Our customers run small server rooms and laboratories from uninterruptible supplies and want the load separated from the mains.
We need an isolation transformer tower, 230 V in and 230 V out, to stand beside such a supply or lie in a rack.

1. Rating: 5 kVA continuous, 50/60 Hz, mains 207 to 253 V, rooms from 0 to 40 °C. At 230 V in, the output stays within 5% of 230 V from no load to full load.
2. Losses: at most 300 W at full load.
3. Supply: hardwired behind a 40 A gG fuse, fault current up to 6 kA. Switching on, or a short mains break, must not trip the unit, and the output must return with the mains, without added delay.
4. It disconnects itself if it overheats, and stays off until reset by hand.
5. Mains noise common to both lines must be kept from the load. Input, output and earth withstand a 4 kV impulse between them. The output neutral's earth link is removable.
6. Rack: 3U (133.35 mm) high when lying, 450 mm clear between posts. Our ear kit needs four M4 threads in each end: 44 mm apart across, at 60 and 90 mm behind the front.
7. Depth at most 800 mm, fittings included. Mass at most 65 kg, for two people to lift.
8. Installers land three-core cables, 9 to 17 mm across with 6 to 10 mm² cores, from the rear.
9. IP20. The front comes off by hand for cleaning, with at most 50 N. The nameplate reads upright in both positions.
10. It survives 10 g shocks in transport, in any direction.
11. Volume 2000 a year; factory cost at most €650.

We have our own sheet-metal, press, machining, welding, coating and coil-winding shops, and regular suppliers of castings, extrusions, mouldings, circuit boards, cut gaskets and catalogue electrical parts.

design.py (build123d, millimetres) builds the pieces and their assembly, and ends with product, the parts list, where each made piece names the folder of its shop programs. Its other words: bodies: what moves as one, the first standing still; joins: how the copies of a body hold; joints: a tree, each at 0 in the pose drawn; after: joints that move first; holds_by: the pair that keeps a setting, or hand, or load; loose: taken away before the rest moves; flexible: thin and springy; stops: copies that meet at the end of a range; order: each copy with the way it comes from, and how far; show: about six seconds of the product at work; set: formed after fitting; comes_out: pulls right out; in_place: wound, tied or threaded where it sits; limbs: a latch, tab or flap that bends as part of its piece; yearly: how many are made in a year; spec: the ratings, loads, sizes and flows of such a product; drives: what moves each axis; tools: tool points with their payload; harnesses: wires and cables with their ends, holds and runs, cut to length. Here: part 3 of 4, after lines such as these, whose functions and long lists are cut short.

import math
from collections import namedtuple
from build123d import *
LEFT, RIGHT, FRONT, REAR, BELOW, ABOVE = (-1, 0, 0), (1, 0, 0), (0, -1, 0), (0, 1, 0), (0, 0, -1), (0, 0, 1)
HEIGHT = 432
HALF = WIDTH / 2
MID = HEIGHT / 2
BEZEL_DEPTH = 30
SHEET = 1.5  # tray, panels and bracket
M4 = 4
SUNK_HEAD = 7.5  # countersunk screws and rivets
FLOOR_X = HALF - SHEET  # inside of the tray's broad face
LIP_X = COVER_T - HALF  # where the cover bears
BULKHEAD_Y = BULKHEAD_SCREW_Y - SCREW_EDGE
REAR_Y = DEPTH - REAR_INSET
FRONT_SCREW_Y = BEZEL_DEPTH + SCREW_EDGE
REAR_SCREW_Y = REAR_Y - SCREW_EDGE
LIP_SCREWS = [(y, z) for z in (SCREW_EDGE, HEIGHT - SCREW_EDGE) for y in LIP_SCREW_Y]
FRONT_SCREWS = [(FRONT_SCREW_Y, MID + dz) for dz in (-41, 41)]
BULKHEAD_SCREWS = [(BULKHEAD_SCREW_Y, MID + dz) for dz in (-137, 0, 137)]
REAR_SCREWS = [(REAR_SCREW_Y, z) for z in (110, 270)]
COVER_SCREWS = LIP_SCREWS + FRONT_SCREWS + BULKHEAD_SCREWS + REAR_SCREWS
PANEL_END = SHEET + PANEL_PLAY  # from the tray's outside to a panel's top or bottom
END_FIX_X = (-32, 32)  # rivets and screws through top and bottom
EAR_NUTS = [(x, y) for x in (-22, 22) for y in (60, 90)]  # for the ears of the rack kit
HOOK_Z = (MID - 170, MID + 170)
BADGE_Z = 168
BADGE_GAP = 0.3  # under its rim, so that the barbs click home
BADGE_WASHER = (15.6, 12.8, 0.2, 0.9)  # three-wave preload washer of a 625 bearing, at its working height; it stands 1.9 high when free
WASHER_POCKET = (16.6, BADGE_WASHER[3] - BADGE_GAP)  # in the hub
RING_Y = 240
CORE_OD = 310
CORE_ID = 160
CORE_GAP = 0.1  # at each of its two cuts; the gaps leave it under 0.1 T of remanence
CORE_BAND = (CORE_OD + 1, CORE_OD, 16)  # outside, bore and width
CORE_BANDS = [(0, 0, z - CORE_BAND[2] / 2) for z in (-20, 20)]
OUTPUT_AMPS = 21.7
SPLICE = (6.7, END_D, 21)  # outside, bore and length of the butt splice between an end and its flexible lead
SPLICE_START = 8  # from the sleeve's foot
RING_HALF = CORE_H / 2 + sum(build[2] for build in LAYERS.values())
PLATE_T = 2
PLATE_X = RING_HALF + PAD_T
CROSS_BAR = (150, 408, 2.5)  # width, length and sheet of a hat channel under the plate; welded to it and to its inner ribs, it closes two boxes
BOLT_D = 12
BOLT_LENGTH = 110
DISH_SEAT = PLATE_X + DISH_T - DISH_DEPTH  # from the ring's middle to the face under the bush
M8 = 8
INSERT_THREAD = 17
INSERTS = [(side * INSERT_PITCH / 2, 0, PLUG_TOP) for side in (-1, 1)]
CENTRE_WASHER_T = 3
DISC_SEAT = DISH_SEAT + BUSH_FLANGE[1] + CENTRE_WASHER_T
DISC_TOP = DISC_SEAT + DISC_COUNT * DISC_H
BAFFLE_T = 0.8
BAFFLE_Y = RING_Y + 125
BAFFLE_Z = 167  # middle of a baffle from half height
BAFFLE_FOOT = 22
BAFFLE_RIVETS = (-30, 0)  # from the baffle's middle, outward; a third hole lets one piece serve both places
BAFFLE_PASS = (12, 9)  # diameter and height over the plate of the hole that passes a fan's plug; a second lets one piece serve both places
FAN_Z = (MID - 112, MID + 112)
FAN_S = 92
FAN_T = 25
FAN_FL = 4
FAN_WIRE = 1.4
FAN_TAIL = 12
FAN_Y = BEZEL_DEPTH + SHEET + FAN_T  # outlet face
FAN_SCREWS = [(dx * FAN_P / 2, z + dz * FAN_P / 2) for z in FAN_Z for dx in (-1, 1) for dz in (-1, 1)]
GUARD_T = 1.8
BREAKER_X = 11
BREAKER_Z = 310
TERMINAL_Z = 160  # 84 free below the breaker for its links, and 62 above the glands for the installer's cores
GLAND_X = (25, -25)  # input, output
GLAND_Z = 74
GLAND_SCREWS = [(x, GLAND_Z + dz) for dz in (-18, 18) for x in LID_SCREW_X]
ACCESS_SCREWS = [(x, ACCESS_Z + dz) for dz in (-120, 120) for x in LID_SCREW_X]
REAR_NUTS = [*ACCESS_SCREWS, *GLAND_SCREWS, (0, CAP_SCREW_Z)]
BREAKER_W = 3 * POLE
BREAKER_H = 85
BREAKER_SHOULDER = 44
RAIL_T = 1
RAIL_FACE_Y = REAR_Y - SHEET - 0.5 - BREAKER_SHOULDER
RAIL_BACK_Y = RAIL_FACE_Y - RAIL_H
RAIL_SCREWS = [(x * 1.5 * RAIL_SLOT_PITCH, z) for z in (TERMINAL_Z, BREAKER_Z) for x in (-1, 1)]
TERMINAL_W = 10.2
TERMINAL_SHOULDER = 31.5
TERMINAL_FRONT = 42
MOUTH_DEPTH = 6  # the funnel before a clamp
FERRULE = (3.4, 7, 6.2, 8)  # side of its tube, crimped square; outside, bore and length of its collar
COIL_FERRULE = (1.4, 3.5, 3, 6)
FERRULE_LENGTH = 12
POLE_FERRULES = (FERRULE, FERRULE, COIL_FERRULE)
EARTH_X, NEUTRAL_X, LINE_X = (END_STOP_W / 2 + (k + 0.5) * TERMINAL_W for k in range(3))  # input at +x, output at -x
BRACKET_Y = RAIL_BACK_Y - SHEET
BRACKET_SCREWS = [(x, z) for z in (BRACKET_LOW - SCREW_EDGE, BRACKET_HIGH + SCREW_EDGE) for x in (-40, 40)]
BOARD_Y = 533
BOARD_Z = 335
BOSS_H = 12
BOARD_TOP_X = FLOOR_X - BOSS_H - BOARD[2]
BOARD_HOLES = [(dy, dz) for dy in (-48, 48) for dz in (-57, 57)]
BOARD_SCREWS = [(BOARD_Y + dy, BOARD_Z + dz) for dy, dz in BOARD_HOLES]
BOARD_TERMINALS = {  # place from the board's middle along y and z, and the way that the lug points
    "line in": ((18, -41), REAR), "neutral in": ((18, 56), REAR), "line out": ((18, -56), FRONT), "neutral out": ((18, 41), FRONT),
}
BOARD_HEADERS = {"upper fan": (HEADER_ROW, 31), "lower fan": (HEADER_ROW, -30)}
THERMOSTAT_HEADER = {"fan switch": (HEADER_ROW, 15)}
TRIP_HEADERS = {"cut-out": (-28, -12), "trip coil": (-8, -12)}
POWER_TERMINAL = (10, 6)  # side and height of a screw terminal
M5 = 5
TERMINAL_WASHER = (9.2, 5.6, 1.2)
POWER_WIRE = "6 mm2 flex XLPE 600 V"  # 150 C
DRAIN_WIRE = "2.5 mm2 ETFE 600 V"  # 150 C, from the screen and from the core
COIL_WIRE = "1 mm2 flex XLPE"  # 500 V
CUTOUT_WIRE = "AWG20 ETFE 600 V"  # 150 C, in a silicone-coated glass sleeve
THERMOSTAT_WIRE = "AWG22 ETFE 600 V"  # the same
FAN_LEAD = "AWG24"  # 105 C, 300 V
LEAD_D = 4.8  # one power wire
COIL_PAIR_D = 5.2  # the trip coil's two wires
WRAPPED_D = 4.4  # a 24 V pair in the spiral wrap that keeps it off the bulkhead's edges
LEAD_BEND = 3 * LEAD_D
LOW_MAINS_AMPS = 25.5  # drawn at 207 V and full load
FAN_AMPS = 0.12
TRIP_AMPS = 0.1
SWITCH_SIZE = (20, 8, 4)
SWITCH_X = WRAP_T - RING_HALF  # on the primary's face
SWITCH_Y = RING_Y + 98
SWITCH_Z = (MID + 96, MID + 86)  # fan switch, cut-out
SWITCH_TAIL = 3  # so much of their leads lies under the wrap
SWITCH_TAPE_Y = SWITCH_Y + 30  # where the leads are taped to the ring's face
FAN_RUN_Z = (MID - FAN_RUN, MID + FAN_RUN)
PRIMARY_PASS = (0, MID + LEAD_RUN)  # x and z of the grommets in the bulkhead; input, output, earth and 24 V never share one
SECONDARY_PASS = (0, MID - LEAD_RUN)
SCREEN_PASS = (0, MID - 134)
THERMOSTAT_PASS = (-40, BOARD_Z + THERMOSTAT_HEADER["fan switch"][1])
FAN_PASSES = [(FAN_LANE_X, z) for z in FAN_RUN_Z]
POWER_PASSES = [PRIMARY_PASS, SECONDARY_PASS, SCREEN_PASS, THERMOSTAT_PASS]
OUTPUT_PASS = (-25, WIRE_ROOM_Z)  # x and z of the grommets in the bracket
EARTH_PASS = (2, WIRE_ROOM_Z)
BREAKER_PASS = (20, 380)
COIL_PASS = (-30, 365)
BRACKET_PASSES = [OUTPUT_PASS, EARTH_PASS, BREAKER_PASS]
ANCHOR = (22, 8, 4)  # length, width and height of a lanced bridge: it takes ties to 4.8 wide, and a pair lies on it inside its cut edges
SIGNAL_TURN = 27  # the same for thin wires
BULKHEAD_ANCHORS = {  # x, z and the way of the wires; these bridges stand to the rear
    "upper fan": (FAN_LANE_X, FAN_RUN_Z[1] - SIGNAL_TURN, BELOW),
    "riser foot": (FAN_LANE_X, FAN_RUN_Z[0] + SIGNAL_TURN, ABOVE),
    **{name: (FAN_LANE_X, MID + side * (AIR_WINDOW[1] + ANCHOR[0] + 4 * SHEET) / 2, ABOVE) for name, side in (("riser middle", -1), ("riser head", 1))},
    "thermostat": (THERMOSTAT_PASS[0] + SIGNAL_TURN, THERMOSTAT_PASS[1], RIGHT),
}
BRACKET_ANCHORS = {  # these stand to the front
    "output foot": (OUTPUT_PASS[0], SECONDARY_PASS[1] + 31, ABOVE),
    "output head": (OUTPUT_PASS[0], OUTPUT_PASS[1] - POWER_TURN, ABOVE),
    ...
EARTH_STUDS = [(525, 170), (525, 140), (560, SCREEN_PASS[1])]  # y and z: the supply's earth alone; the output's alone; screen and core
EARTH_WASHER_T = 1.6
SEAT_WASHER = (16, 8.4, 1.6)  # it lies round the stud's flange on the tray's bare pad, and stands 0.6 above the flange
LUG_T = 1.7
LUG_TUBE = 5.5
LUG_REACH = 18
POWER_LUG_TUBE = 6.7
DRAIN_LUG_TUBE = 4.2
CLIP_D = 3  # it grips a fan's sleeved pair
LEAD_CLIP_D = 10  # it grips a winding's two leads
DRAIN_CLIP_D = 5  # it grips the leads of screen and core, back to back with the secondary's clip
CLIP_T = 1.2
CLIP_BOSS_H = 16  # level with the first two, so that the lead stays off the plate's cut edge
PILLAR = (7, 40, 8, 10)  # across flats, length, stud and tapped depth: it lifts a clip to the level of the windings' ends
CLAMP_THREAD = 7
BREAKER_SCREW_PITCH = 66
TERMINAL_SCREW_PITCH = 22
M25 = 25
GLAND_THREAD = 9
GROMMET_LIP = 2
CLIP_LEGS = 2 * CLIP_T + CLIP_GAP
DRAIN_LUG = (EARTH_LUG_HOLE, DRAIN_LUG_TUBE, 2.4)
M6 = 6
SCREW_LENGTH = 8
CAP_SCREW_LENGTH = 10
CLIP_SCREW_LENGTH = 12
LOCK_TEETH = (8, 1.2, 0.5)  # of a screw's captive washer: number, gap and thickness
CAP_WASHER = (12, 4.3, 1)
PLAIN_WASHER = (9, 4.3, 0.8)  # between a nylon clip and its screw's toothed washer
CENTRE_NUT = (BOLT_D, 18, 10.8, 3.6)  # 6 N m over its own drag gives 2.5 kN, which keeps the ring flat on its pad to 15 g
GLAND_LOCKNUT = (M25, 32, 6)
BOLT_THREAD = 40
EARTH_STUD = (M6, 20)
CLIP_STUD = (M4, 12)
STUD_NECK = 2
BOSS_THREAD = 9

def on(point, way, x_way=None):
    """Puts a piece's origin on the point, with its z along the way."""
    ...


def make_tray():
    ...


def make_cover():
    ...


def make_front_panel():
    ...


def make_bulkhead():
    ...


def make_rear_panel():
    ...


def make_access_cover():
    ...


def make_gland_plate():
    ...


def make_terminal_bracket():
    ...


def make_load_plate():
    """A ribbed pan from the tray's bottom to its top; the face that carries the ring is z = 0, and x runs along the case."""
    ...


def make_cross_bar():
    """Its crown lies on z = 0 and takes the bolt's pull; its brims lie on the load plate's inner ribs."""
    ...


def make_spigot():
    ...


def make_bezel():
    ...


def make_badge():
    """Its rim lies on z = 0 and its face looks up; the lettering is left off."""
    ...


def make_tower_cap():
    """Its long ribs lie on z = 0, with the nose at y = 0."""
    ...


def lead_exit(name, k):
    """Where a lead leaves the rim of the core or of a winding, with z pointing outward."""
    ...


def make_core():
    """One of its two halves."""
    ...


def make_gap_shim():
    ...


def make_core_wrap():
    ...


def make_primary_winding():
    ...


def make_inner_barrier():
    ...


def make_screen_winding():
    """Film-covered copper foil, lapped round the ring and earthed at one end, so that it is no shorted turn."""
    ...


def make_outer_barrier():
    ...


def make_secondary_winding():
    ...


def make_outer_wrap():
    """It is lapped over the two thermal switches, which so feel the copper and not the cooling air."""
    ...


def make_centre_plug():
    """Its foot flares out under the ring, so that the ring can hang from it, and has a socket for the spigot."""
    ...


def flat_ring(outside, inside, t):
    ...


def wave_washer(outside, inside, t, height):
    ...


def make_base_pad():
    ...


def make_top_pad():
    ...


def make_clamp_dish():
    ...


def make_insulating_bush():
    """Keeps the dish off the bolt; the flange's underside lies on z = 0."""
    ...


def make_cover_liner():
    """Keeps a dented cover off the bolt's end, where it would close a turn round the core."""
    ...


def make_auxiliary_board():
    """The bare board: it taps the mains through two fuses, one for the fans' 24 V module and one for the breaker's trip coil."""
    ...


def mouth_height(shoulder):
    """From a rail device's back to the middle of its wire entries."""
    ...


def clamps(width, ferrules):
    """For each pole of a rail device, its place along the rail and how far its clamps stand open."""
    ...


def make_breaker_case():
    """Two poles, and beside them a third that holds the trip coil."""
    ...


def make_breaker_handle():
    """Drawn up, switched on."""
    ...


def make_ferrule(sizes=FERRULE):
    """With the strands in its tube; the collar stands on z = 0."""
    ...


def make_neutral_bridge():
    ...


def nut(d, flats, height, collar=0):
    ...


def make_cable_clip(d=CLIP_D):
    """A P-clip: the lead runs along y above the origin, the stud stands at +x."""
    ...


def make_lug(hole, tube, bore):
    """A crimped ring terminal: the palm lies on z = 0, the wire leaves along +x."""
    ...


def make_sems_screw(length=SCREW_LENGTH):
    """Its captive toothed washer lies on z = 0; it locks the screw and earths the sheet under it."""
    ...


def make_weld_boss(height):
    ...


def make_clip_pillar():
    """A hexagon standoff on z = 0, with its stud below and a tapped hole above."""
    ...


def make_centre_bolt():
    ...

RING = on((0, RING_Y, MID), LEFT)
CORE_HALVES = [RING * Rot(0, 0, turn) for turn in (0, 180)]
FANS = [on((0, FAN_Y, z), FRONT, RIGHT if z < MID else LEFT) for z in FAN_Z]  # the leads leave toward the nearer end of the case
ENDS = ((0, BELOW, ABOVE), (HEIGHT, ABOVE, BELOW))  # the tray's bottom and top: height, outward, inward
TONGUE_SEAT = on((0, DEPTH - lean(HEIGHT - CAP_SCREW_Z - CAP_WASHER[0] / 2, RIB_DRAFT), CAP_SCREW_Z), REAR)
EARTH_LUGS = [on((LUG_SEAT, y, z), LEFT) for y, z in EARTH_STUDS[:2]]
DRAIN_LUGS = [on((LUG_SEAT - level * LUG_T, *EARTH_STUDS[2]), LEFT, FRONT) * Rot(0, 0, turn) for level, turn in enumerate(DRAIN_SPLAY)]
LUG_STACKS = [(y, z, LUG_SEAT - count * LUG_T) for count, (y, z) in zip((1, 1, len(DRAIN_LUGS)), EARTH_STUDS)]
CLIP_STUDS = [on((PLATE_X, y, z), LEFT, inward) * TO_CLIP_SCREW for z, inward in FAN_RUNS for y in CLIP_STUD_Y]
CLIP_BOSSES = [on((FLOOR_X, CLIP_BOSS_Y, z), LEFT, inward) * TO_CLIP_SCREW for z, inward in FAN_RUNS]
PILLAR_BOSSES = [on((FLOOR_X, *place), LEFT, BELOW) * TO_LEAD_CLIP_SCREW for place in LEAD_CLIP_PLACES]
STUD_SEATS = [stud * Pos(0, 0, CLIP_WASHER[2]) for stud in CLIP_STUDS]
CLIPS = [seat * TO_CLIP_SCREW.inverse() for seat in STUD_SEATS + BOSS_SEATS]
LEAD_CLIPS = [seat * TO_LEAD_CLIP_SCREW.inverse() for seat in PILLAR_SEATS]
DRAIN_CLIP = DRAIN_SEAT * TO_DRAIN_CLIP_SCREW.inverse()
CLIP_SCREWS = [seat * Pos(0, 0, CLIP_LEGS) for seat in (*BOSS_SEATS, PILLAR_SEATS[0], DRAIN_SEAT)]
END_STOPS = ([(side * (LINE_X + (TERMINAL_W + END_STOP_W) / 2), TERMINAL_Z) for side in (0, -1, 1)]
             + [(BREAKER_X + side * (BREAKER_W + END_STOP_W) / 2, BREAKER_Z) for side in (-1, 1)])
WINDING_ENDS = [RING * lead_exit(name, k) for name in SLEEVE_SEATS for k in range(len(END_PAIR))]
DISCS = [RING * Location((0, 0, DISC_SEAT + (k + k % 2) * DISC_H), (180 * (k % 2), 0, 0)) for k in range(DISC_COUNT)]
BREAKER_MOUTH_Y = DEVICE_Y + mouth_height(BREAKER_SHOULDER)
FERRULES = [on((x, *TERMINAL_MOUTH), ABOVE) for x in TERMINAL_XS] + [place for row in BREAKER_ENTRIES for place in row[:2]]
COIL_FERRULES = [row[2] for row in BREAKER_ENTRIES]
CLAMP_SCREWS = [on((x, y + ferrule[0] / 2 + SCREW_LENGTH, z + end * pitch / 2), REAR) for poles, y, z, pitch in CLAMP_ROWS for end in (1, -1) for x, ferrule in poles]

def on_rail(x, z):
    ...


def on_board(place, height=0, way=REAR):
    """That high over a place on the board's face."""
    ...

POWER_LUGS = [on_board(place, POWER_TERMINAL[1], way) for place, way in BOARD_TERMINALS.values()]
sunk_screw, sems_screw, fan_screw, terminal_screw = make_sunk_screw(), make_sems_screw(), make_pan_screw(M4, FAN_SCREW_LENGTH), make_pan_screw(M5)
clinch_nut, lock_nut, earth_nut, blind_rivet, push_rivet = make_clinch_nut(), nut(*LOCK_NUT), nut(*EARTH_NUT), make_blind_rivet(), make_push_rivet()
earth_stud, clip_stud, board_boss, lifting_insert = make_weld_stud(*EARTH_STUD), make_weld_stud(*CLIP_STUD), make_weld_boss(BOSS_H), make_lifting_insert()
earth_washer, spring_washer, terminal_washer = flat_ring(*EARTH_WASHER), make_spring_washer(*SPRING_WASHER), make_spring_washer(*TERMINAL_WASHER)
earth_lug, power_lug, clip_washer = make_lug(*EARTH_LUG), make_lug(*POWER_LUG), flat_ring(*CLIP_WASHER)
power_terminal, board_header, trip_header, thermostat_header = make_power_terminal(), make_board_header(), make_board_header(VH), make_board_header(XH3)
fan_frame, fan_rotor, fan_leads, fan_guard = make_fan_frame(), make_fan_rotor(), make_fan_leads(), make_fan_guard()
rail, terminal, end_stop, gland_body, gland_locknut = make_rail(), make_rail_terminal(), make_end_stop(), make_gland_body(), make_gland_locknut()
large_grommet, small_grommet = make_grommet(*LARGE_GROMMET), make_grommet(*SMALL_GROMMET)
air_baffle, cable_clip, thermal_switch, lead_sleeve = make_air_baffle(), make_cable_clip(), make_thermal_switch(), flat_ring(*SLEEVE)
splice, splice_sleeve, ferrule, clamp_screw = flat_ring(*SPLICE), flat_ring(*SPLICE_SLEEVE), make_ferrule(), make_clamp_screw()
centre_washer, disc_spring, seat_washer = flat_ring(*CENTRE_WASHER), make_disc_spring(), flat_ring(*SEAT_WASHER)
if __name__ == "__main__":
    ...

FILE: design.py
    core, gap_shim, core_band = make_core(), make_gap_shim(), flat_ring(*CORE_BAND)
    coil_ferrule, drain_lug = make_ferrule(COIL_FERRULE), make_lug(*DRAIN_LUG)
    clip_boss, clip_pillar, clip_screw = make_weld_boss(CLIP_BOSS_H), make_clip_pillar(), make_sems_screw(CLIP_SCREW_LENGTH)
    lead_clip, plain_washer = make_cable_clip(LEAD_CLIP_D), flat_ring(*PLAIN_WASHER)
    assembly = Compound(children=[
        Location() * make_tray(),  # Tray-1
        Location() * make_cover(),  # Cover-1
        on((LIP_X, RING_Y, MID), RIGHT) * make_cover_liner(),  # Cover liner-1
        Location((0, BEZEL_DEPTH, 0)) * make_front_panel(),  # Front panel-1
        Location((0, BULKHEAD_Y, 0)) * make_bulkhead(),  # Bulkhead-1
        Location((0, REAR_Y, 0)) * make_rear_panel(),  # Rear panel-1
        Location((0, REAR_Y, 0)) * make_access_cover(),  # Access cover-1
        Location((0, REAR_Y, 0)) * make_gland_plate(),  # Gland plate-1
        Location((0, BRACKET_Y, 0)) * make_terminal_bracket(),  # Terminal bracket-1
        RING * Location((0, 0, -PLATE_X)) * make_load_plate(),  # Load plate-1
        on((PLATE_X + PLATE_T, RING_Y, MID), RIGHT) * make_cross_bar(),  # Cross bar-1
        RING * Location((0, 0, -PLATE_X)) * make_spigot(),  # Spigot-1
        Location() * make_bezel(),  # Bezel-1
        on((0, -BADGE_GAP, BADGE_Z), FRONT) * make_badge(),  # Badge-1
        on((0, WASHER_POCKET[1], BADGE_Z), FRONT) * wave_washer(*BADGE_WASHER),  # Badge washer-1
        Location((0, 0, HEIGHT)) * make_tower_cap(),  # Tower cap-1
        *[place * core for place in CORE_HALVES],  # Core
        *[place * on(((CORE_OD + CORE_ID) / 4, CORE_GAP / 2, 0), FRONT) * gap_shim for place in CORE_HALVES],  # Gap shim
        *[RING * Location(place) * core_band for place in CORE_BANDS],  # Core band
        RING * make_core_wrap(),  # Core wrap-1
        RING * make_primary_winding(),  # Primary winding-1
        RING * make_inner_barrier(),  # Inner barrier-1
        RING * make_screen_winding(),  # Screen winding-1
        RING * make_outer_barrier(),  # Outer barrier-1
        RING * make_secondary_winding(),  # Secondary winding-1
        RING * make_outer_wrap(),  # Outer wrap-1
        RING * make_centre_plug(),  # Centre plug-1
        *[RING * Location(place) * lifting_insert for place in INSERTS],  # Lifting insert
        *[RING * lead_exit(name, 0) * lead_sleeve for name in ("core", "screen")],  # Lead sleeve
        *[place * Location((0, 0, SPLICE_START)) * splice for place in WINDING_ENDS],  # Lead splice
        *[place * splice_sleeve for place in WINDING_ENDS],  # Splice sleeve
        RING * Location((0, 0, -PLATE_X)) * make_base_pad(),  # Base pad-1
        RING * Location((0, 0, RING_HALF)) * make_top_pad(),  # Top pad-1
        RING * Location((0, 0, PLATE_X)) * make_clamp_dish(),  # Clamp dish-1
        RING * Location((0, 0, DISH_SEAT)) * make_insulating_bush(),  # Insulating bush-1
        *[RING * Location((0, 0, z)) * centre_washer for z in (DISC_SEAT - CENTRE_WASHER_T, DISC_TOP)],  # Centre washer
        *[place * disc_spring for place in DISCS],  # Disc spring
        RING * Location((0, 0, DISC_TOP + CENTRE_WASHER_T)) * nut(*CENTRE_NUT),  # Centre nut-1
        on((PLATE_X + PLATE_T + CROSS_BAR[2], RING_Y, MID), RIGHT) * make_centre_bolt(),  # Centre bolt-1
        on((SWITCH_X, SWITCH_Y, SWITCH_Z[0]), LEFT) * thermal_switch,  # Fan thermostat-1
        on((SWITCH_X, SWITCH_Y, SWITCH_Z[1]), LEFT) * thermal_switch,  # Thermal cutout-1
        *[on((PLATE_X, BAFFLE_Y, MID + side * BAFFLE_Z), LEFT) * air_baffle for side in (-1, 1)],  # Air baffle
        *[on((PLATE_X - BAFFLE_T, BAFFLE_Y + BAFFLE_FOOT / 2, MID + side * (BAFFLE_Z + dz)), LEFT) * push_rivet for side in (-1, 1) for dz in BAFFLE_RIVETS],  # Push rivet
        *[place * fan_frame for place in FANS],  # Fan frame
        *[place * fan_rotor for place in FANS],  # Fan rotor
        *[place * fan_leads for place in FANS],  # Fan leads
        *[on((0, BEZEL_DEPTH, z), FRONT) * fan_guard for z in FAN_Z],  # Finger guard
        *[on((x, BEZEL_DEPTH - GUARD_T, z), FRONT) * fan_screw for x, z in FAN_SCREWS],  # Fan screw
        *[on((x, FAN_Y - FAN_T + FAN_FL, z), REAR) * lock_nut for x, z in FAN_SCREWS],  # Fan nut
        on((FLOOR_X - BOSS_H, BOARD_Y, BOARD_Z), LEFT) * make_auxiliary_board(),  # Auxiliary board-1
        *[on((FLOOR_X, y, z), LEFT) * board_boss for y, z in BOARD_SCREWS],  # Board boss
        *[on((BOARD_TOP_X, y, z), LEFT) * sems_screw for y, z in BOARD_SCREWS],  # Board screw
        *[on_board(place) * power_terminal for place, _ in BOARD_TERMINALS.values()],  # Power terminal
        *[place * power_lug for place in POWER_LUGS],  # Power lug
        *[on_board(place, POWER_TERMINAL[1] + LUG_T) * terminal_washer for place, _ in BOARD_TERMINALS.values()],  # Terminal washer
        *[on_board(place, POWER_TERMINAL[1] + LUG_T + TERMINAL_WASHER[2]) * terminal_screw for place, _ in BOARD_TERMINALS.values()],  # Terminal screw
        *[on_board(place) * board_header for place in BOARD_HEADERS.values()],  # Board header
        on_board(THERMOSTAT_HEADER["fan switch"]) * thermostat_header,  # Thermostat header-1
        *[on_board(place) * trip_header for place in TRIP_HEADERS.values()],  # Trip header
        *[on((0, RAIL_BACK_Y, z), REAR) * rail for z in (TERMINAL_Z, BREAKER_Z)],  # Rail
        *[on((x, RAIL_BACK_Y + RAIL_T, z), REAR) * sems_screw for x, z in RAIL_SCREWS],  # Rail screw
        *[on_rail(side * LINE_X, TERMINAL_Z) * terminal for side in (1, -1)],  # Line terminal
        *[on_rail(side * NEUTRAL_X, TERMINAL_Z) * terminal for side in (1, -1)],  # Neutral terminal
        *[on_rail(side * EARTH_X, TERMINAL_Z) * terminal for side in (1, -1)],  # Earth terminal
        on((-(EARTH_X + NEUTRAL_X) / 2, RAIL_FACE_Y + TERMINAL_FRONT, TERMINAL_Z), REAR) * make_neutral_bridge(),  # Neutral bridge-1
        *[on_rail(x, z) * end_stop for x, z in END_STOPS],  # End stop
        on_rail(BREAKER_X, BREAKER_Z) * make_breaker_case(),  # Breaker case-1
        on_rail(BREAKER_X, BREAKER_Z) * make_breaker_handle(),  # Breaker handle-1
        *[place * ferrule for place in FERRULES],  # Ferrule
        *[place * coil_ferrule for place in COIL_FERRULES],  # Coil ferrule
        *[place * clamp_screw for place in CLAMP_SCREWS],  # Clamp screw
        *[on((x, REAR_Y + SHEET, GLAND_Z), REAR) * gland_body for x in GLAND_X],  # Gland body
        *[on((x, REAR_Y, GLAND_Z), FRONT) * gland_locknut for x in GLAND_X],  # Gland locknut
        *[on((x, BULKHEAD_Y, z), FRONT) * large_grommet for x, z in POWER_PASSES],  # Large grommet
        *[on((x, BRACKET_Y, z), FRONT) * large_grommet for x, z in BRACKET_PASSES],  # Large grommet
        *[on((x, BULKHEAD_Y, z), FRONT) * small_grommet for x, z in FAN_PASSES],  # Small grommet
        on((COIL_PASS[0], BRACKET_Y, COIL_PASS[1]), FRONT) * small_grommet,  # Small grommet-3
        *[on((FLOOR_X, y, z), LEFT) * earth_stud for y, z in EARTH_STUDS],  # Earth stud
        *[place * earth_lug for place in EARTH_LUGS],  # Earth lug
        *[place * drain_lug for place in DRAIN_LUGS],  # Drain lug
        *[on((FLOOR_X, y, z), LEFT) * seat_washer for y, z in EARTH_STUDS],  # Seat washer
        *[on((FLOOR_X - SEAT_WASHER[2], y, z), LEFT) * earth_washer for y, z in EARTH_STUDS],  # Earth washer
        *[on((x, y, z), LEFT) * earth_washer for y, z, x in LUG_STACKS],  # Earth washer
        *[on((x - EARTH_WASHER_T, y, z), LEFT) * spring_washer for y, z, x in LUG_STACKS],  # Spring washer
        *[on((x - 2 * EARTH_WASHER_T, y, z), LEFT) * earth_nut for y, z, x in LUG_STACKS],  # Earth nut
        *[place * clip_stud for place in CLIP_STUDS],  # Clip stud
        *[place * clip_washer for place in CLIP_STUDS],  # Clip washer
        *[place * cable_clip for place in CLIPS],  # Cable clip
        *[place * Pos(0, 0, CLIP_LEGS) * lock_nut for place in STUD_SEATS],  # Clip nut
        *[place * clip_boss for place in CLIP_BOSSES + PILLAR_BOSSES],  # Clip boss
        *[place * Pos(0, 0, CLIP_BOSS_H) * clip_pillar for place in PILLAR_BOSSES],  # Clip pillar
        *[place * lead_clip for place in LEAD_CLIPS],  # Lead clip
        DRAIN_CLIP * make_cable_clip(DRAIN_CLIP_D),  # Drain clip-1
        *[place * plain_washer for place in CLIP_SCREWS],  # Plain washer
        *[place * Pos(0, 0, PLAIN_WASHER[2]) * clip_screw for place in CLIP_SCREWS],  # Clip screw
        *[on((LIP_X + SHEET, y, z), RIGHT) * clinch_nut for y, z in LIP_SCREWS],  # Tray nut
        *[on((x, y, z + inward[2] * SHEET), inward) * clinch_nut for z, _, inward in ENDS for x, y in EAR_NUTS],  # Ear nut
        *[on((LIP_X + SHEET, y, z), RIGHT) * clinch_nut for y, z in FRONT_SCREWS],  # Front nut
        *[on((LIP_X + SHEET, y, z), RIGHT) * clinch_nut for y, z in BULKHEAD_SCREWS],  # Bulkhead nut
        *[on((LIP_X + SHEET, y, z), RIGHT) * clinch_nut for y, z in REAR_SCREWS],  # Rear nut
        *[on((x, REAR_SCREW_Y, z + inward[2] * (PANEL_END + SHEET)), inward) * clinch_nut for z, _, inward in ENDS for x in END_FIX_X],  # Rear nut
        *[on((x, REAR_Y - SHEET, z), FRONT) * clinch_nut for x, z in REAR_NUTS],  # Rear nut
        *[on((x, BRACKET_Y, z), FRONT) * clinch_nut for x, z in RAIL_SCREWS],  # Bracket nut
        *[on((x, REAR_Y - 2 * SHEET, z), FRONT) * clinch_nut for x, z in BRACKET_SCREWS],  # Bracket nut
        *[on((x, FRONT_SCREW_Y, z), outward) * blind_rivet for z, outward, _ in ENDS for x in END_FIX_X],  # Blind rivet
        *[on((x, REAR_SCREW_Y, z), outward) * sunk_screw for z, outward, _ in ENDS for x in END_FIX_X],  # Panel screw
        *[on((-HALF, y, z), LEFT) * sunk_screw for y, z in COVER_SCREWS],  # Cover screw
        *[on((x, REAR_Y, z), REAR) * sems_screw for x, z in BRACKET_SCREWS],  # Bracket screw
        *[on((x, REAR_Y + SHEET, z), REAR) * sems_screw for x, z in ACCESS_SCREWS],  # Access screw
        *[on((x, REAR_Y + SHEET, z), REAR) * sems_screw for x, z in GLAND_SCREWS],  # Plate screw
        TONGUE_SEAT * flat_ring(*CAP_WASHER),  # Cap washer-1
        TONGUE_SEAT * Location((0, 0, CAP_WASHER[2])) * make_sems_screw(CAP_SCREW_LENGTH),  # Locking screw-1
    ])


# Wiring


def xyz(point):
    return [round(v, 3) for v in point]


def wire_end(copy, by, place, reach=0, **words):
    """The end of a run on that copy: the wire leaves along the place's z, that far from its origin."""
    plane = Plane(place)
    return {"on": copy, "by": by, "at": xyz(plane.origin + plane.z_dir * reach), "out": xyz(plane.z_dir), **words}


def in_clamp(device, k):
    """A power wire in the k-th ferrule."""
    return wire_end(device, "ferrule", FERRULES[k - 1], FERRULE[3], drawn=f"Ferrule-{k}")


def in_lug(post, size, lug, place, tube):
    """A wire in the barrel of a ring lug."""
    return wire_end(post, f"ring M{size}", place * on((0, 0, tube / 2), RIGHT), LUG_REACH, drawn=lug, after=lug)


def on_terminal(name):
    """A power wire on that screw terminal of the board."""
    k = list(BOARD_TERMINALS).index(name) + 1
    return in_lug(f"Power terminal-{k}", M5, f"Power lug-{k}", POWER_LUGS[k - 1], POWER_LUG_TUBE)


def in_splice(winding, k):
    """A flexible lead, crimped to the k-th winding end while the ring is wound."""
    return wire_end(winding, "splice", WINDING_ENDS[k - 1], SPLICE_START + SPLICE[2], drawn=f"Lead splice-{k}", after=f"Lead splice-{k}")


def switch_leads(copy, z):
    """A thermal switch's own pair, where it comes out from under the wrap."""
    return wire_end(copy, "lead", on((SWITCH_X - SWITCH_SIZE[2] / 2, SWITCH_Y, z), REAR), SWITCH_SIZE[0] / 2 + SWITCH_TAIL, row=ABOVE, pitch=FAN_WIRE)


def board_plug(ref, **words):
    """A crimp housing on that header: JST XHP-2 or XHP-3 at 24 V, and the latching VHR-3N with its middle way empty at 230 V."""
    return {"board": "Auxiliary board-1", "ref": ref, **words}


def clipped(copy, place, d):
    return {"by": copy, "at": xyz((place * Pos(0, 0, CLIP_T + d / 2)).position), "along": REAR, "after": copy}


def tied(name, d):
    """A tie round that bridge and a bundle that stands d high on it."""
    rise = ANCHOR[2] + d / 2
    sheet, y = ("Bulkhead-1", BULKHEAD_Y + SHEET + rise) if name in BULKHEAD_ANCHORS else ("Terminal bracket-1", BRACKET_Y - rise)
    x, z, along = {**BULKHEAD_ANCHORS, **BRACKET_ANCHORS}[name]
    return {"tie": sheet, "at": [x, y, z], "along": along}


def taped(z):
    """Glass cloth tape over a thermal switch's pair, on the ring's face."""
    return {"by": "tape", "on": "Outer wrap-1", "at": [SWITCH_X - SWITCH_SIZE[2] / 2, SWITCH_TAPE_Y, z], "along": REAR}


def in_bulkhead(grommet, behind=0):
    """A point on that grommet's axis."""
    return [grommet[0], BULKHEAD_Y + SHEET / 2 + behind, grommet[1]]


def in_bracket(grommet, behind=0):
    """The same for a grommet of the terminal bracket."""
    return [grommet[0], BRACKET_Y + SHEET / 2 + behind, grommet[1]]

def under_pass(grommet):
    """The crown of the bow in which power wires turn down from a grommet of the bracket."""
    return [grommet[0], BRACKET_Y - GROMMET_LIP - LEAD_BEND, grommet[1] - LEAD_BEND]


def bow(grommet, bridge):
    """A thin pair passes that grommet of the bulkhead squarely, and comes onto its bridge from the rear."""
    crown = Vector(in_bulkhead(grommet, SIGNAL_TURN / 2)) + Vector(BULKHEAD_ANCHORS[bridge][2]) * SIGNAL_TURN / 3
    return in_bulkhead(grommet, -SIGNAL_TURN / 2), in_bulkhead(grommet), xyz(crown)


def over_board(place, height):
    return xyz(on_board(place, height).position)


def breakout(at):
    """Wires that are taped together where they part."""
    return {"at": at, "along": REAR}


def pair(wire, amps, line, neutral):
    """Line and neutral, each as its net and its two ends."""
    return [[net, f"{start}.1", f"{end}.1", f"{wire} {colour}", amps] for net, start, end, colour in (line, neutral)]


def fan_harness(k, name, ref, ties, *lane):
    """A fan's own leads: sleeved in three clips beside the ring, then in spiral wrap through the bulkhead and along that lane to the board."""
    z, clips = FAN_RUN_Z[k], {"front clip": 2 * k, "middle clip": 2 * k + 1, "rear clip": len(CLIP_STUDS) + k}
    return {
        "name": name, "after": "Clip washer-1",
        "ends": {"fan": wire_end(f"Fan frame-{k + 1}", "lead", FANS[k] * on((0, 0, FAN_WIRE / 2), FRONT), FAN_S / 2 + FAN_TAIL, row=RIGHT, pitch=FAN_WIRE),
                 ref: board_plug(ref, keyed="need not be: J5 and J7 lie in parallel")},
        "holds": {**{hold: clipped(f"Cable clip-{n + 1}", CLIPS[n], CLIP_D) for hold, n in clips.items()}, **{tie: tied(tie, WRAPPED_D) for tie in ties}},
        "runs": [{"via": ["fan", 93, "front clip", 149, "middle clip", 148, [PLATE_X - BAFFLE_PASS[1], BAFFLE_Y, z], "rear clip"], "cover": "sleeve"},
                 {"via": ["rear clip", 74, *bow(FAN_PASSES[k], ties[0]), *lane, ref], "cover": "spiral"}],
        "wires": [["FAN", "fan.1", f"{ref}.1", f"{FAN_LEAD} red", FAN_AMPS], ["GND", "fan.2", f"{ref}.2", f"{FAN_LEAD} black", FAN_AMPS]],
    }


IN_SERIES = "need not be: J8 and J9 lie in series"
HARNESSES = [
    # Landed on the terminal bracket at the bench; their lugs and plug go on once the rear panel is in
    {"name": "Input links", "after": "Ferrule-9",
     "ends": {"input L": in_clamp("Line terminal-1", 1), "input N": in_clamp("Neutral terminal-1", 3),
              "breaker L in": in_clamp("Breaker case-1", 9), "breaker N in": in_clamp("Breaker case-1", 10)},
     "runs": [["input L", 83, "breaker L in"], ["input N", 83, "breaker N in"]],
     "wires": pair(POWER_WIRE, LOW_MAINS_AMPS, ("L_IN", "input L", "breaker L in", "brown"), ("N_IN", "input N", "breaker N in", "blue"))},
    {"name": "Board feed", "after": "Ferrule-9",
     "ends": {"breaker L out": in_clamp("Breaker case-1", 7), "breaker N out": in_clamp("Breaker case-1", 8), "J1": on_terminal("line in"), "J2": on_terminal("neutral in")},
     "holds": {"fork": breakout(in_bracket(BREAKER_PASS, 2)), "tie": tied("feed", LEAD_D)},
     "runs": [["breaker L out", 47, "fork"], ["breaker N out", 47, "fork"], ["fork", 59, under_pass(BREAKER_PASS), "tie", 62, "J1"], ["fork", 47, "J2"]],
     "wires": pair(POWER_WIRE, LOW_MAINS_AMPS, ("L", "breaker L out", "J1", "brown"), ("N", "breaker N out", "J2", "blue"))},
    {"name": "Protective earths", "after": "Ferrule-9",
     "ends": {"input PE": in_clamp("Earth terminal-1", 5), "output PE": in_clamp("Earth terminal-2", 6),
              **{f"stud {k}": in_lug(f"Earth stud-{k}", M6, f"Earth lug-{k}", place, LUG_TUBE) for k, place in enumerate(EARTH_LUGS, 1)}},
     "holds": {"fork": breakout(in_bracket(EARTH_PASS, 6)), "tie": tied("earths", 2 * LEAD_D)},
     "runs": [["input PE", 60, "fork"], ["output PE", 60, "fork"], ["fork", 68, under_pass(EARTH_PASS), "tie"], ["tie", 85, "stud 1"], ["tie", 96, "stud 2"]],
     "wires": [["PE", f"{terminal}.1", f"stud {k}.1", f"{POWER_WIRE} green-yellow"] for k, terminal in enumerate(("input PE", "output PE"), 1)]},
    {"name": "Trip coil", "after": "Ferrule-9",
     "ends": {**{f"coil C{k}": wire_end("Breaker case-1", "ferrule", place, COIL_FERRULE[3], drawn=f"Coil ferrule-{k}") for k, place in enumerate(COIL_FERRULES, 1)},
              "J9": board_plug("J9", keyed=IN_SERIES, after="Panel screw-4")},
     "holds": {"fork": breakout(in_bracket(COIL_PASS, 10)), "tie": tied("trip coil", COIL_PAIR_D)},
     "runs": [["coil C1", 48, "fork"],
              ["coil C2", 146, *[[COIL_PASS[0], BREAKER_MOUTH_Y, BREAKER_Z + dz] for dz in (-BREAKER_H / 2, 0)], "fork"],
              ["fork", 45, in_bracket(COIL_PASS), "tie"], {"via": ["tie", 122, over_board((10, -15), 50), "J9"], "cover": "twisted"}],
     "wires": [["TRIP", "coil C1.1", "J9.1", f"{COIL_WIRE} red", TRIP_AMPS], ["N", "coil C2.1", "J9.3", f"{COIL_WIRE} blue", TRIP_AMPS]]},
    # The ring's own leads; plugs and lugs pass the grommets one at a time, the cut-out's plug first
    {"name": "Primary and cut-out", "after": "Power lug-3",
     "ends": {"primary start": in_splice("Primary winding-1", 3), "primary finish": in_splice("Primary winding-1", 4), "J3": on_terminal("line out"), "J4": on_terminal("neutral out"),
              "cut-out": switch_leads("Thermal cutout-1", SWITCH_Z[1]), "J8": board_plug("J8", keyed=IN_SERIES)},
     "holds": {"tape": taped(SWITCH_Z[1]), "clip": clipped("Lead clip-1", LEAD_CLIPS[0], LEAD_CLIP_D), "fork": breakout(in_bulkhead(PRIMARY_PASS, 8))},
     "runs": [["primary start", 34, "clip"], ["primary finish", 33, "clip"],
              ["clip", 21, "fork"], ["fork", 104, over_board((-50, -45), 48), "J3"], ["fork", 116, over_board((-52, 15), 50), over_board((-33, 44), 32), "J4"],
              ["cut-out", 17, "tape"], {"via": ["tape", 98, "clip"], "cover": "white sleeve"}, {"via": ["fork", 68, "J8"], "cover": "white sleeve"}],
     "wires": [*pair(POWER_WIRE, LOW_MAINS_AMPS, ("L", "primary start", "J3", "brown"), ("N", "primary finish", "J4", "blue")),
               ["TRIP", "cut-out.1", "J8.1", f"{CUTOUT_WIRE} red", TRIP_AMPS], ["L_TRIP", "cut-out.2", "J8.3", f"{CUTOUT_WIRE} red", TRIP_AMPS]]},
    {"name": "Secondary", "after": "Ferrule-2",
     "ends": {"secondary start": in_splice("Secondary winding-1", 1), "secondary finish": in_splice("Secondary winding-1", 2), "output L": in_clamp("Line terminal-2", 2), "output N": in_clamp("Neutral terminal-2", 4)},
     "holds": {"ring fork": breakout(in_bulkhead(SECONDARY_PASS, -12)), "clip": clipped("Lead clip-2", LEAD_CLIPS[1], LEAD_CLIP_D),
               **{tie: tied(tie, 2 * LEAD_D) for tie in ("output foot", "output head")}, "rail fork": breakout(in_bracket(OUTPUT_PASS, 6))},
     "runs": [["secondary start", 40, "ring fork"], ["secondary finish", 40, "ring fork"],
              ["ring fork", 57, "clip", 120, "output foot", 50, "output head", 64, under_pass(OUTPUT_PASS), "rail fork"], ["rail fork", 60, "output L"], ["rail fork", 60, "output N"]],
     "wires": pair(POWER_WIRE, OUTPUT_AMPS, ("L_OUT", "secondary start", "output L", "black"), ("N_OUT", "secondary finish", "output N", "blue"))},
    {"name": "Screen and core earths", "after": "Drain lug-2",
     "ends": {"core": wire_end("Core-1", "weld", RING * lead_exit("core", 0), after="Core band-1"), "screen": wire_end("Screen winding-1", "solder", RING * lead_exit("screen", 0), after="Screen winding-1"),
              **{f"{name} lug": in_lug("Earth stud-3", M6, f"Drain lug-{k}", DRAIN_LUGS[k - 1], DRAIN_LUG_TUBE) for k, name in enumerate(("core", "screen"), 1)}},
     "holds": {"fork": breakout(in_bulkhead(SCREEN_PASS, -45)), "clip": clipped("Drain clip-1", DRAIN_CLIP, DRAIN_CLIP_D)},
     "runs": [["core", 63, "fork"], ["screen", 56, "fork"], ["fork", 90, in_bulkhead(SCREEN_PASS), "clip"], ["clip", 95, "core lug"], ["clip", 92, "screen lug"]],
     "wires": [["PE", f"{name}.1", f"{name} lug.1", f"{DRAIN_WIRE} green-yellow"] for name in ("core", "screen")]},
    # 24 V, in covers and grommets of its own; laid and plugged before any mains lead covers it
    {"name": "Fan thermostat", "after": "Board screw-1",
     "ends": {"thermostat": switch_leads("Fan thermostat-1", SWITCH_Z[0]), "J6": board_plug("J6")},
     "holds": {"tape": taped(SWITCH_Z[0]), "tie": tied("thermostat", WRAPPED_D)},
     "runs": [["thermostat", 17, "tape"], {"via": ["tape", 136, *bow(THERMOSTAT_PASS, "thermostat"), "tie"], "cover": "sleeve"}, {"via": ["tie", 66, "J6"], "cover": "spiral"}],
     "wires": [["+24V", "thermostat.1", "J6.1", f"{THERMOSTAT_WIRE} white", 2 * FAN_AMPS], ["FAN", "thermostat.2", "J6.3", f"{THERMOSTAT_WIRE} white", 2 * FAN_AMPS]]},
    fan_harness(0, "Lower fan", "J7", ("riser foot", "riser middle", "riser head"), "riser foot", 92, "riser middle", 149, "riser head", 60),
    fan_harness(1, "Upper fan", "J5", ("upper fan",), "upper fan", 60),
]


def copies(name, first, last=None):
    """Copies first to last of a piece, or 1 to first."""
    return [f"{name}-{k}" for k in (range(first, last + 1) if last else range(1, first + 1))]


def put(names, way, travel):
    """A step of the order: one copy or several, from that way."""
    return {"put": [names] if isinstance(names, str) else names, "from": way, "travel": travel}


def land(ferrules, end):
    """The step in which ferrules go into upper (1) or lower (-1) clamps."""
    return {"put": ferrules, "path": [[0, 0, end * (MOUTH_DEPTH + FERRULE_LENGTH + 2)], [0, 50, 0]]}


def bench_side(name, last):
    """Copies 1 to last, without those at the secondary's clamps."""
    return [f"{name}-{k}" for k in range(1, last + 1) if k not in OUTPUT_CLAMPS]


def lead_out(name, k):
    """The steps after the k-th winding: its ends are spliced and sleeved, and so is the earth lead that comes out through it."""
    way = [round(v, 4) for v in Plane(RING * lead_exit(name, 0)).z_dir]
    return [*[put(copies(kind, 2 * k - 1, 2 * k), way, 50) for kind in ("Lead splice", "Splice sleeve")], {"put": [f"Lead sleeve-{k}"], "in_place": "threaded"}]


def thread(male, d, pitch, start, end):
    return [{"male": male, "d": d, "pitch": pitch, "from": [0, 0, start], "to": [0, 0, end]}]


def clamp_threads(width, shoulder, ferrules, screw_pitch):
    """The tapped holes of a rail device's clamps."""
    z = mouth_height(shoulder)
    return [{"male": False, "d": M4, "pitch": 0.7, "from": [x, y, z + gap / 2 + CLAMP_THREAD], "to": [x, y, z + gap / 2]}
            for x, gap in clamps(width, ferrules) for y in (-screw_pitch / 2, screw_pitch / 2)]


def sems(length):
    return {"bought": f"sems screw M4 x {length}, pan head, cross recess, captive toothed lock washer, DIN 6900", "material": "zinc steel", "finish": "zinc steel", "grams": 1.2 + 0.08 * length,
            "threads": thread(True, M4, 0.7, 0, LOCK_TEETH[2] - length)}


def weld_boss(height):
    return {"bought": f"tapped weld stud M4 x {height}, ISO 13918 IT, steel 4.8, copper plated", "material": "mild steel S235", "finish": "copper plated steel", "grams": height / 4,
            "threads": thread(False, M4, 0.7, height, height - BOSS_THREAD)}


PAINT = "#868f95 paint"
PLASTIC = "#868f95 plastic"
FAN = "axial fan 92 x 92 x 25 with brushless motor, 24 V 2.9 W, 87 m3/h, leads 900 long"
# The breaker has no bimetal: it holds 30 A up to 85 C and trips by 40 A. Its inertia delay passes a half wave of 1050 A peak.
# On a 0.1 ohm supply the ring draws up to 240 A peak at switch-on and 790 A after a lost half wave; at 253 V, 400 A and 950 A.
BREAKER = "hydraulic-magnetic circuit breaker 2-pole 30 A 240 V 6 kA, high-inrush delay 35 x, with a 230 V shunt trip pole, toggle with its own latch"
TERMINAL = {"material": "PA6-GF30 V0", "threads": clamp_threads(TERMINAL_W, TERMINAL_SHOULDER, [FERRULE], TERMINAL_SCREW_PITCH)}
GLAND = "cable gland M25 x 1.5, cable 9 to 17 mm, nylon, IP68"
SUNK_SCREW = {"bought": "countersunk screw M4 x 8, small head 7.5, cross recess, locking patch", "material": "zinc steel", "finish": PAINT, "grams": 0.9, "threads": thread(True, M4, 0.7, (M4 - SUNK_HEAD) / 2, -SCREW_LENGTH)}
WOUND = ["Core wrap-1", "Secondary winding-1", "Inner barrier-1", "Screen winding-1", "Outer barrier-1", "Primary winding-1", "Outer wrap-1"]
SPLICED = 2 * ["Secondary winding-1"] + 2 * ["Primary winding-1"]
SOCKETS = copies("Board header", len(BOARD_HEADERS)) + ["Thermostat header-1"] + copies("Trip header", len(TRIP_HEADERS))
HOOKS = [(f"hook {k}", side, z) for k, (side, z) in enumerate([(side, z) for z in HOOK_Z for side in (-1, 1)], 1)]
CLINCHED = {  # each sheet's nuts and their number
    "Tray nut": ("Tray-1", len(LIP_SCREWS)),
    "Ear nut": ("Tray-1", 2 * len(EAR_NUTS)),
    "Front nut": ("Front panel-1", len(FRONT_SCREWS)),
    "Bulkhead nut": ("Bulkhead-1", len(BULKHEAD_SCREWS)),
    "Rear nut": ("Rear panel-1", len(REAR_SCREWS) + 2 * len(END_FIX_X) + len(REAR_NUTS)),
    "Bracket nut": ("Terminal bracket-1", len(RAIL_SCREWS) + len(BRACKET_SCREWS)),
}
STUDS = {  # the sheet that each is welded to
    **{name: "Tray-1" for name in copies("Earth stud", len(EARTH_STUDS)) + copies("Board boss", len(BOARD_HOLES)) + copies("Clip boss", len(CLIP_BOSSES + PILLAR_BOSSES))},
    **{name: "Load plate-1" for name in copies("Clip stud", len(CLIP_STUDS))},
}
OUTPUT_CLAMPS = (2, 4)  # the numbers of the secondary's ferrules and of their screws; all others are landed at the bench
ACCESS_JOINTS = copies("access screw", len(ACCESS_SCREWS))
HOOK_BEND = 3
PRONG_BEND = 3
UNSCREWED = 12 * 360
BEZEL_OFF = 180
ACCESS_OFF = 60

product = {
    "name": "Isolation transformer tower, 5 kVA, 230 V",
    "yearly": 2000,
    "pieces": {
        "Tray": {"folder": "tray", "material": "steel DC01", "finish": PAINT},
        "Cover": {"folder": "cover", "material": "steel DC01", "finish": PAINT},
        "Front panel": {"folder": "front_panel", "material": "steel DC01", "finish": "black paint"},
        "Bulkhead": {"folder": "bulkhead", "material": "steel DC01", "finish": PAINT},
        "Rear panel": {"folder": "rear_panel", "material": "steel DC01", "finish": PAINT},
        "Access cover": {"folder": "access_cover", "material": "steel DC01", "finish": PAINT},
        "Gland plate": {"folder": "gland_plate", "material": "steel DC01", "finish": PAINT},
        "Terminal bracket": {"folder": "terminal_bracket", "material": "galvanised steel DX51D", "finish": "zinc steel"},
        "Load plate": {"folder": "load_plate", "material": "steel DC01", "finish": PAINT},
        "Cross bar": {"folder": "cross_bar", "material": "structural steel S355", "finish": PAINT},
        "Spigot": {"folder": "spigot", "material": "mild steel S235", "finish": PAINT},
        "Bezel": {"folder": "bezel", "material": "PC-ABS V0", "finish": PLASTIC},
        "Badge": {"folder": "badge", "material": "PC-ABS V0", "finish": PLASTIC},
        "Tower cap": {"folder": "tower_cap", "material": "PC-ABS V0", "finish": PLASTIC},
        "Core": {"folder": "core", "material": "grain-oriented electrical steel", "finish": "steel"},
        "Gap shim": {"folder": "gap_shim", "material": "aramid paper", "finish": "#e8e0c8 plastic"},
        "Core wrap": {"folder": "core_wrap", "material": "insulation winding", "finish": "#e6c84f plastic"},
        "Primary winding": {"folder": "primary_winding", "material": "copper winding", "finish": "copper"},
        "Inner barrier": {"folder": "inner_barrier", "material": "insulation winding", "finish": "#e6c84f plastic"},
        "Screen winding": {"folder": "screen_winding", "material": "copper winding", "finish": "copper"},
        "Outer barrier": {"folder": "outer_barrier", "material": "insulation winding", "finish": "#e6c84f plastic"},
        "Secondary winding": {"folder": "secondary_winding", "material": "copper winding", "finish": "copper"},
        "Outer wrap": {"folder": "outer_wrap", "material": "insulation winding", "finish": "clear"},
        "Centre plug": {"folder": "centre_plug", "material": "cast polyurethane", "finish": "black plastic"},
        "Base pad": {"folder": "base_pad", "material": "rubber EPDM", "finish": "black rubber"},
        "Top pad": {"folder": "top_pad", "material": "rubber EPDM", "finish": "black rubber"},
        "Clamp dish": {"folder": "clamp_dish", "material": "structural steel S355", "finish": "zinc steel"},
        "Insulating bush": {"folder": "insulating_bush", "material": "G10 laminate", "finish": "#a9b77c plastic"},
        "Cover liner": {"folder": "cover_liner", "material": "aramid paper", "finish": "#e8e0c8 plastic"},
        "Air baffle": {"folder": "air_baffle", "material": "PC V0", "finish": "black plastic"},
        "Auxiliary board": {"folder": "auxiliary_board", "material": "FR4", "finish": "green plastic"},
        "Centre bolt": {"bought": "hexagon weld bolt M12 x 110, steel 4.8, unplated", "material": "mild steel S235", "finish": "steel", "grams": 100, "threads": thread(True, BOLT_D, 1.75, BOLT_THREAD - BOLT_LENGTH, -BOLT_LENGTH)},
        "Core band": {"bought": "stainless steel banding 16 x 0.5, 1 m long", "material": "stainless steel 304", "finish": "stainless steel", "grams": 63, "flexible": True},
        "Badge washer": {"bought": "wave spring washer for bearing 625, 15.8 x 12 x 0.2, 15 N", "material": "spring steel", "finish": "bright steel", "grams": 0.13, "flexible": True},
        "Lifting insert": {"bought": "blind hexagon potting insert M8 x 24, 14 across flats", "material": "brass C360", "finish": "brass", "grams": 24, "threads": thread(False, M8, 1.25, 0, -INSERT_THREAD)},
        "Centre washer": {"bought": "large washer ISO7093 M12, 37 x 3, 300 HV, zinc steel", "material": "zinc steel", "finish": "zinc steel", "grams": 22},
        "Disc spring": {"bought": "disc spring DIN 2093 A25, 25 x 12.2 x 1.5, 2.05 high when free, at its working height under 2500 N", "material": "spring steel 51CrV4", "finish": "phosphated, dark grey", "grams": 4.4},
        "Centre nut": {"bought": "ISO7040 M12"},
        "Fan thermostat": {"bought": "bimetal winding thermostat 20 x 8 x 4, 60 C, closes when hot, 250 V 2 A, leads 300 long", "material": "PBT-GF30 V0", "finish": "white plastic", "grams": 2},
        "Thermal cutout": {"bought": "bimetal thermal cut-out 20 x 8 x 4, 120 C, closes when hot to trip the breaker, 250 V 2 A, leads 300 long", "material": "PBT-GF30 V0", "finish": "white plastic", "grams": 2},
        "Lead sleeve": {"bought": "varnished glass fabric sleeving 3.5 x 0.5, 4 kV, 20 long", "material": "fabric", "finish": "white", "grams": 0.2},
        "Splice sleeve": {"bought": "varnished glass fabric sleeving 7 x 0.7, 7 kV, 40 long", "material": "fabric", "finish": "white", "grams": 1.1},
        "Lead splice": {"bought": "bare butt connector 6 to 10 mm2 for solid and stranded wire, 6.7 x 21", "material": "copper, tinned", "finish": "tin", "grams": 3.6},
        "Ferrule": {"bought": "insulated wire-end ferrule 6 mm2 x 12, DIN 46228-4", "material": "copper, tinned", "finish": "yellow plastic", "grams": 0.4},
        "Coil ferrule": {"bought": "insulated wire-end ferrule 1 mm2 x 12, DIN 46228-4", "material": "copper, tinned", "finish": "red plastic", "grams": 0.1},
        "Push rivet": {"bought": "nylon push rivet 4, grip 2.5 to 3.5", "material": "PA6", "finish": "black plastic", "grams": 0.2, "flexible": True},
        "Fan frame": {"bought": FAN, "material": "pbt, glass-filled", "finish": "black plastic", "grams": 49.9},
        "Fan rotor": {"bought": FAN, "material": "pbt, glass-filled, on a steel ring magnet", "finish": "black plastic", "grams": 34.4},
        "Fan leads": {"bought": FAN, "material": "copper wire in pvc", "finish": "black plastic", "grams": 0.18},
        "Finger guard": {"bought": "wire finger guard 92, holes at 82.5", "material": "mild steel S235", "finish": "chrome", "grams": 21},
        "Fan screw": {"bought": "ISO7045 M4x16"},
        "Fan nut": {"bought": "ISO10511 M4"},
        "Board boss": weld_boss(BOSS_H),
        "Power terminal": {"bought": "solder-in screw terminal M5, 10 x 10, 85 A", "material": "brass, tinned", "finish": "tin", "grams": 4.3, "threads": thread(False, M5, 0.8, POWER_TERMINAL[1], 0)},
        "Power lug": {"bought": "bare ring terminal 6 to 10 mm2, M5, DIN 46234", "material": "copper, tinned", "finish": "tin", "grams": 2.6},
        "Terminal washer": {"bought": "spring lock washer M5, DIN 127 B, 5.1 x 9.2 x 1.2", "material": "zinc steel", "finish": "zinc steel", "grams": 0.38},
        "Terminal screw": {"bought": "ISO7045 M5x8"},
        "Board header": {"bought": "shrouded header XH 2.5, 2 poles, 3 A", "material": "PA6 V0", "finish": "white plastic", "grams": 0.2},
        "Thermostat header": {"bought": "shrouded header XH 2.5, 3 poles, 3 A", "material": "PA6 V0", "finish": "white plastic", "grams": 0.3},
        "Trip header": {"bought": "shrouded header VH 3.96, 3 ways with the middle pin left out, 250 V 10 A", "material": "PA6 V0", "finish": "white plastic", "grams": 1},
        "Rail": {"bought": "DIN rail 35 x 7.5, slotted, 100 long, EN 60715", "material": "galvanised steel DX51D", "finish": "zinc steel", "grams": 33},
        "Line terminal": {"bought": "rail terminal 10 mm2 57 A, grey", **TERMINAL, "finish": "light grey plastic", "grams": 14.3},
        "Neutral terminal": {"bought": "rail terminal 10 mm2 57 A, blue", **TERMINAL, "finish": "blue plastic", "grams": 14.3},
        "Earth terminal": {"bought": "rail earth terminal 10 mm2, its foot bonded to the rail", **TERMINAL, "finish": "#7fb13a plastic", "grams": 28},
        "Neutral bridge": {"bought": "push-in bridge for rail terminals, 2 poles at 10.2, 57 A", "material": "copper", "finish": "red plastic", "grams": 4},
        "End stop": {"bought": "rail end stop 9.5, screw clamp", "material": "PA6", "finish": "grey plastic", "grams": 9},
        "Breaker case": {"bought": BREAKER, "material": "PA6-GF30 V0", "finish": "light grey plastic", "grams": 330, "threads": clamp_threads(BREAKER_W, BREAKER_SHOULDER, POLE_FERRULES, BREAKER_SCREW_PITCH)},
        "Breaker handle": {"bought": BREAKER, "material": "PA6-GF30 V0", "finish": "black plastic", "grams": 8},
        "Clamp screw": {"bought": "slotted clamping screw M4 x 8, supplied in its terminal or breaker", "material": "zinc steel", "finish": "zinc steel", "grams": 1.3, "threads": thread(True, M4, 0.7, 0, -SCREW_LENGTH)},
        "Gland body": {"bought": GLAND, "material": "pa6", "finish": "black plastic", "grams": 19.3, "threads": thread(True, M25, 1.5, 0, -GLAND_THREAD)},
        "Gland locknut": {"bought": "gland locknut M25 x 1.5, nylon", "material": "pa6", "finish": "black plastic", "grams": 2.8, "threads": thread(False, M25, 1.5, 0, GLAND_LOCKNUT[2])},
        "Large grommet": {"bought": "rubber grommet for a 20 mm hole, 20 x 15, 1.5 mm panel", "material": "rubber", "finish": "black rubber", "grams": 1.9, "flexible": True},
        "Small grommet": {"bought": "rubber grommet for a 14 mm hole, 14 x 10, 1.5 mm panel", "material": "rubber", "finish": "black rubber", "grams": 1.06, "flexible": True},
        "Earth stud": {"bought": "weld stud M6 x 20, ISO 13918 PT, steel 4.8, copper plated", "material": "mild steel S235", "finish": "copper plated steel", "grams": 3.7, "threads": thread(True, M6, 1, STUD_NECK, EARTH_STUD[1])},
        "Earth lug": {"bought": "bare ring terminal 6 mm2, M6", "material": "copper, tinned", "finish": "tin", "grams": 2.1},
        "Drain lug": {"bought": "bare ring terminal 2.5 mm2, M6", "material": "copper, tinned", "finish": "tin", "grams": 1.6},
        "Seat washer": {"bought": "ISO7089 M8"},
        "Earth washer": {"bought": "ISO7089 M6"},
        "Spring washer": {"bought": "spring lock washer M6, DIN 127 B, 6.1 x 11.8 x 1.6", "material": "zinc steel", "finish": "zinc steel", "grams": 0.855},
        "Earth nut": {"bought": "ISO4032 M6"},
        "Clip stud": {"bought": "weld stud M4 x 12, ISO 13918 PT, steel 4.8, copper plated", "material": "mild steel S235", "finish": "copper plated steel", "grams": 1.04, "threads": thread(True, M4, 0.7, STUD_NECK, CLIP_STUD[1])},
        "Clip washer": {"bought": "ISO7089 M6"},
        "Cable clip": {"bought": "heat-stabilised nylon P-clip 3 mm, 10 wide, M4, 125 C", "material": "pa66", "finish": "black plastic", "grams": 0.5, "flexible": True},
        "Clip nut": {"bought": "ISO10511 M4"},
        "Clip boss": weld_boss(CLIP_BOSS_H),
        "Clip pillar": {"bought": "male-female hexagon standoff M4 x 40 + 8, 7 across flats, steel, locking patch", "material": "zinc steel", "finish": "zinc steel", "grams": 13.1,
                        "threads": thread(True, M4, 0.7, 0, -PILLAR[2]) + thread(False, M4, 0.7, PILLAR[1], PILLAR[1] - PILLAR[3])},
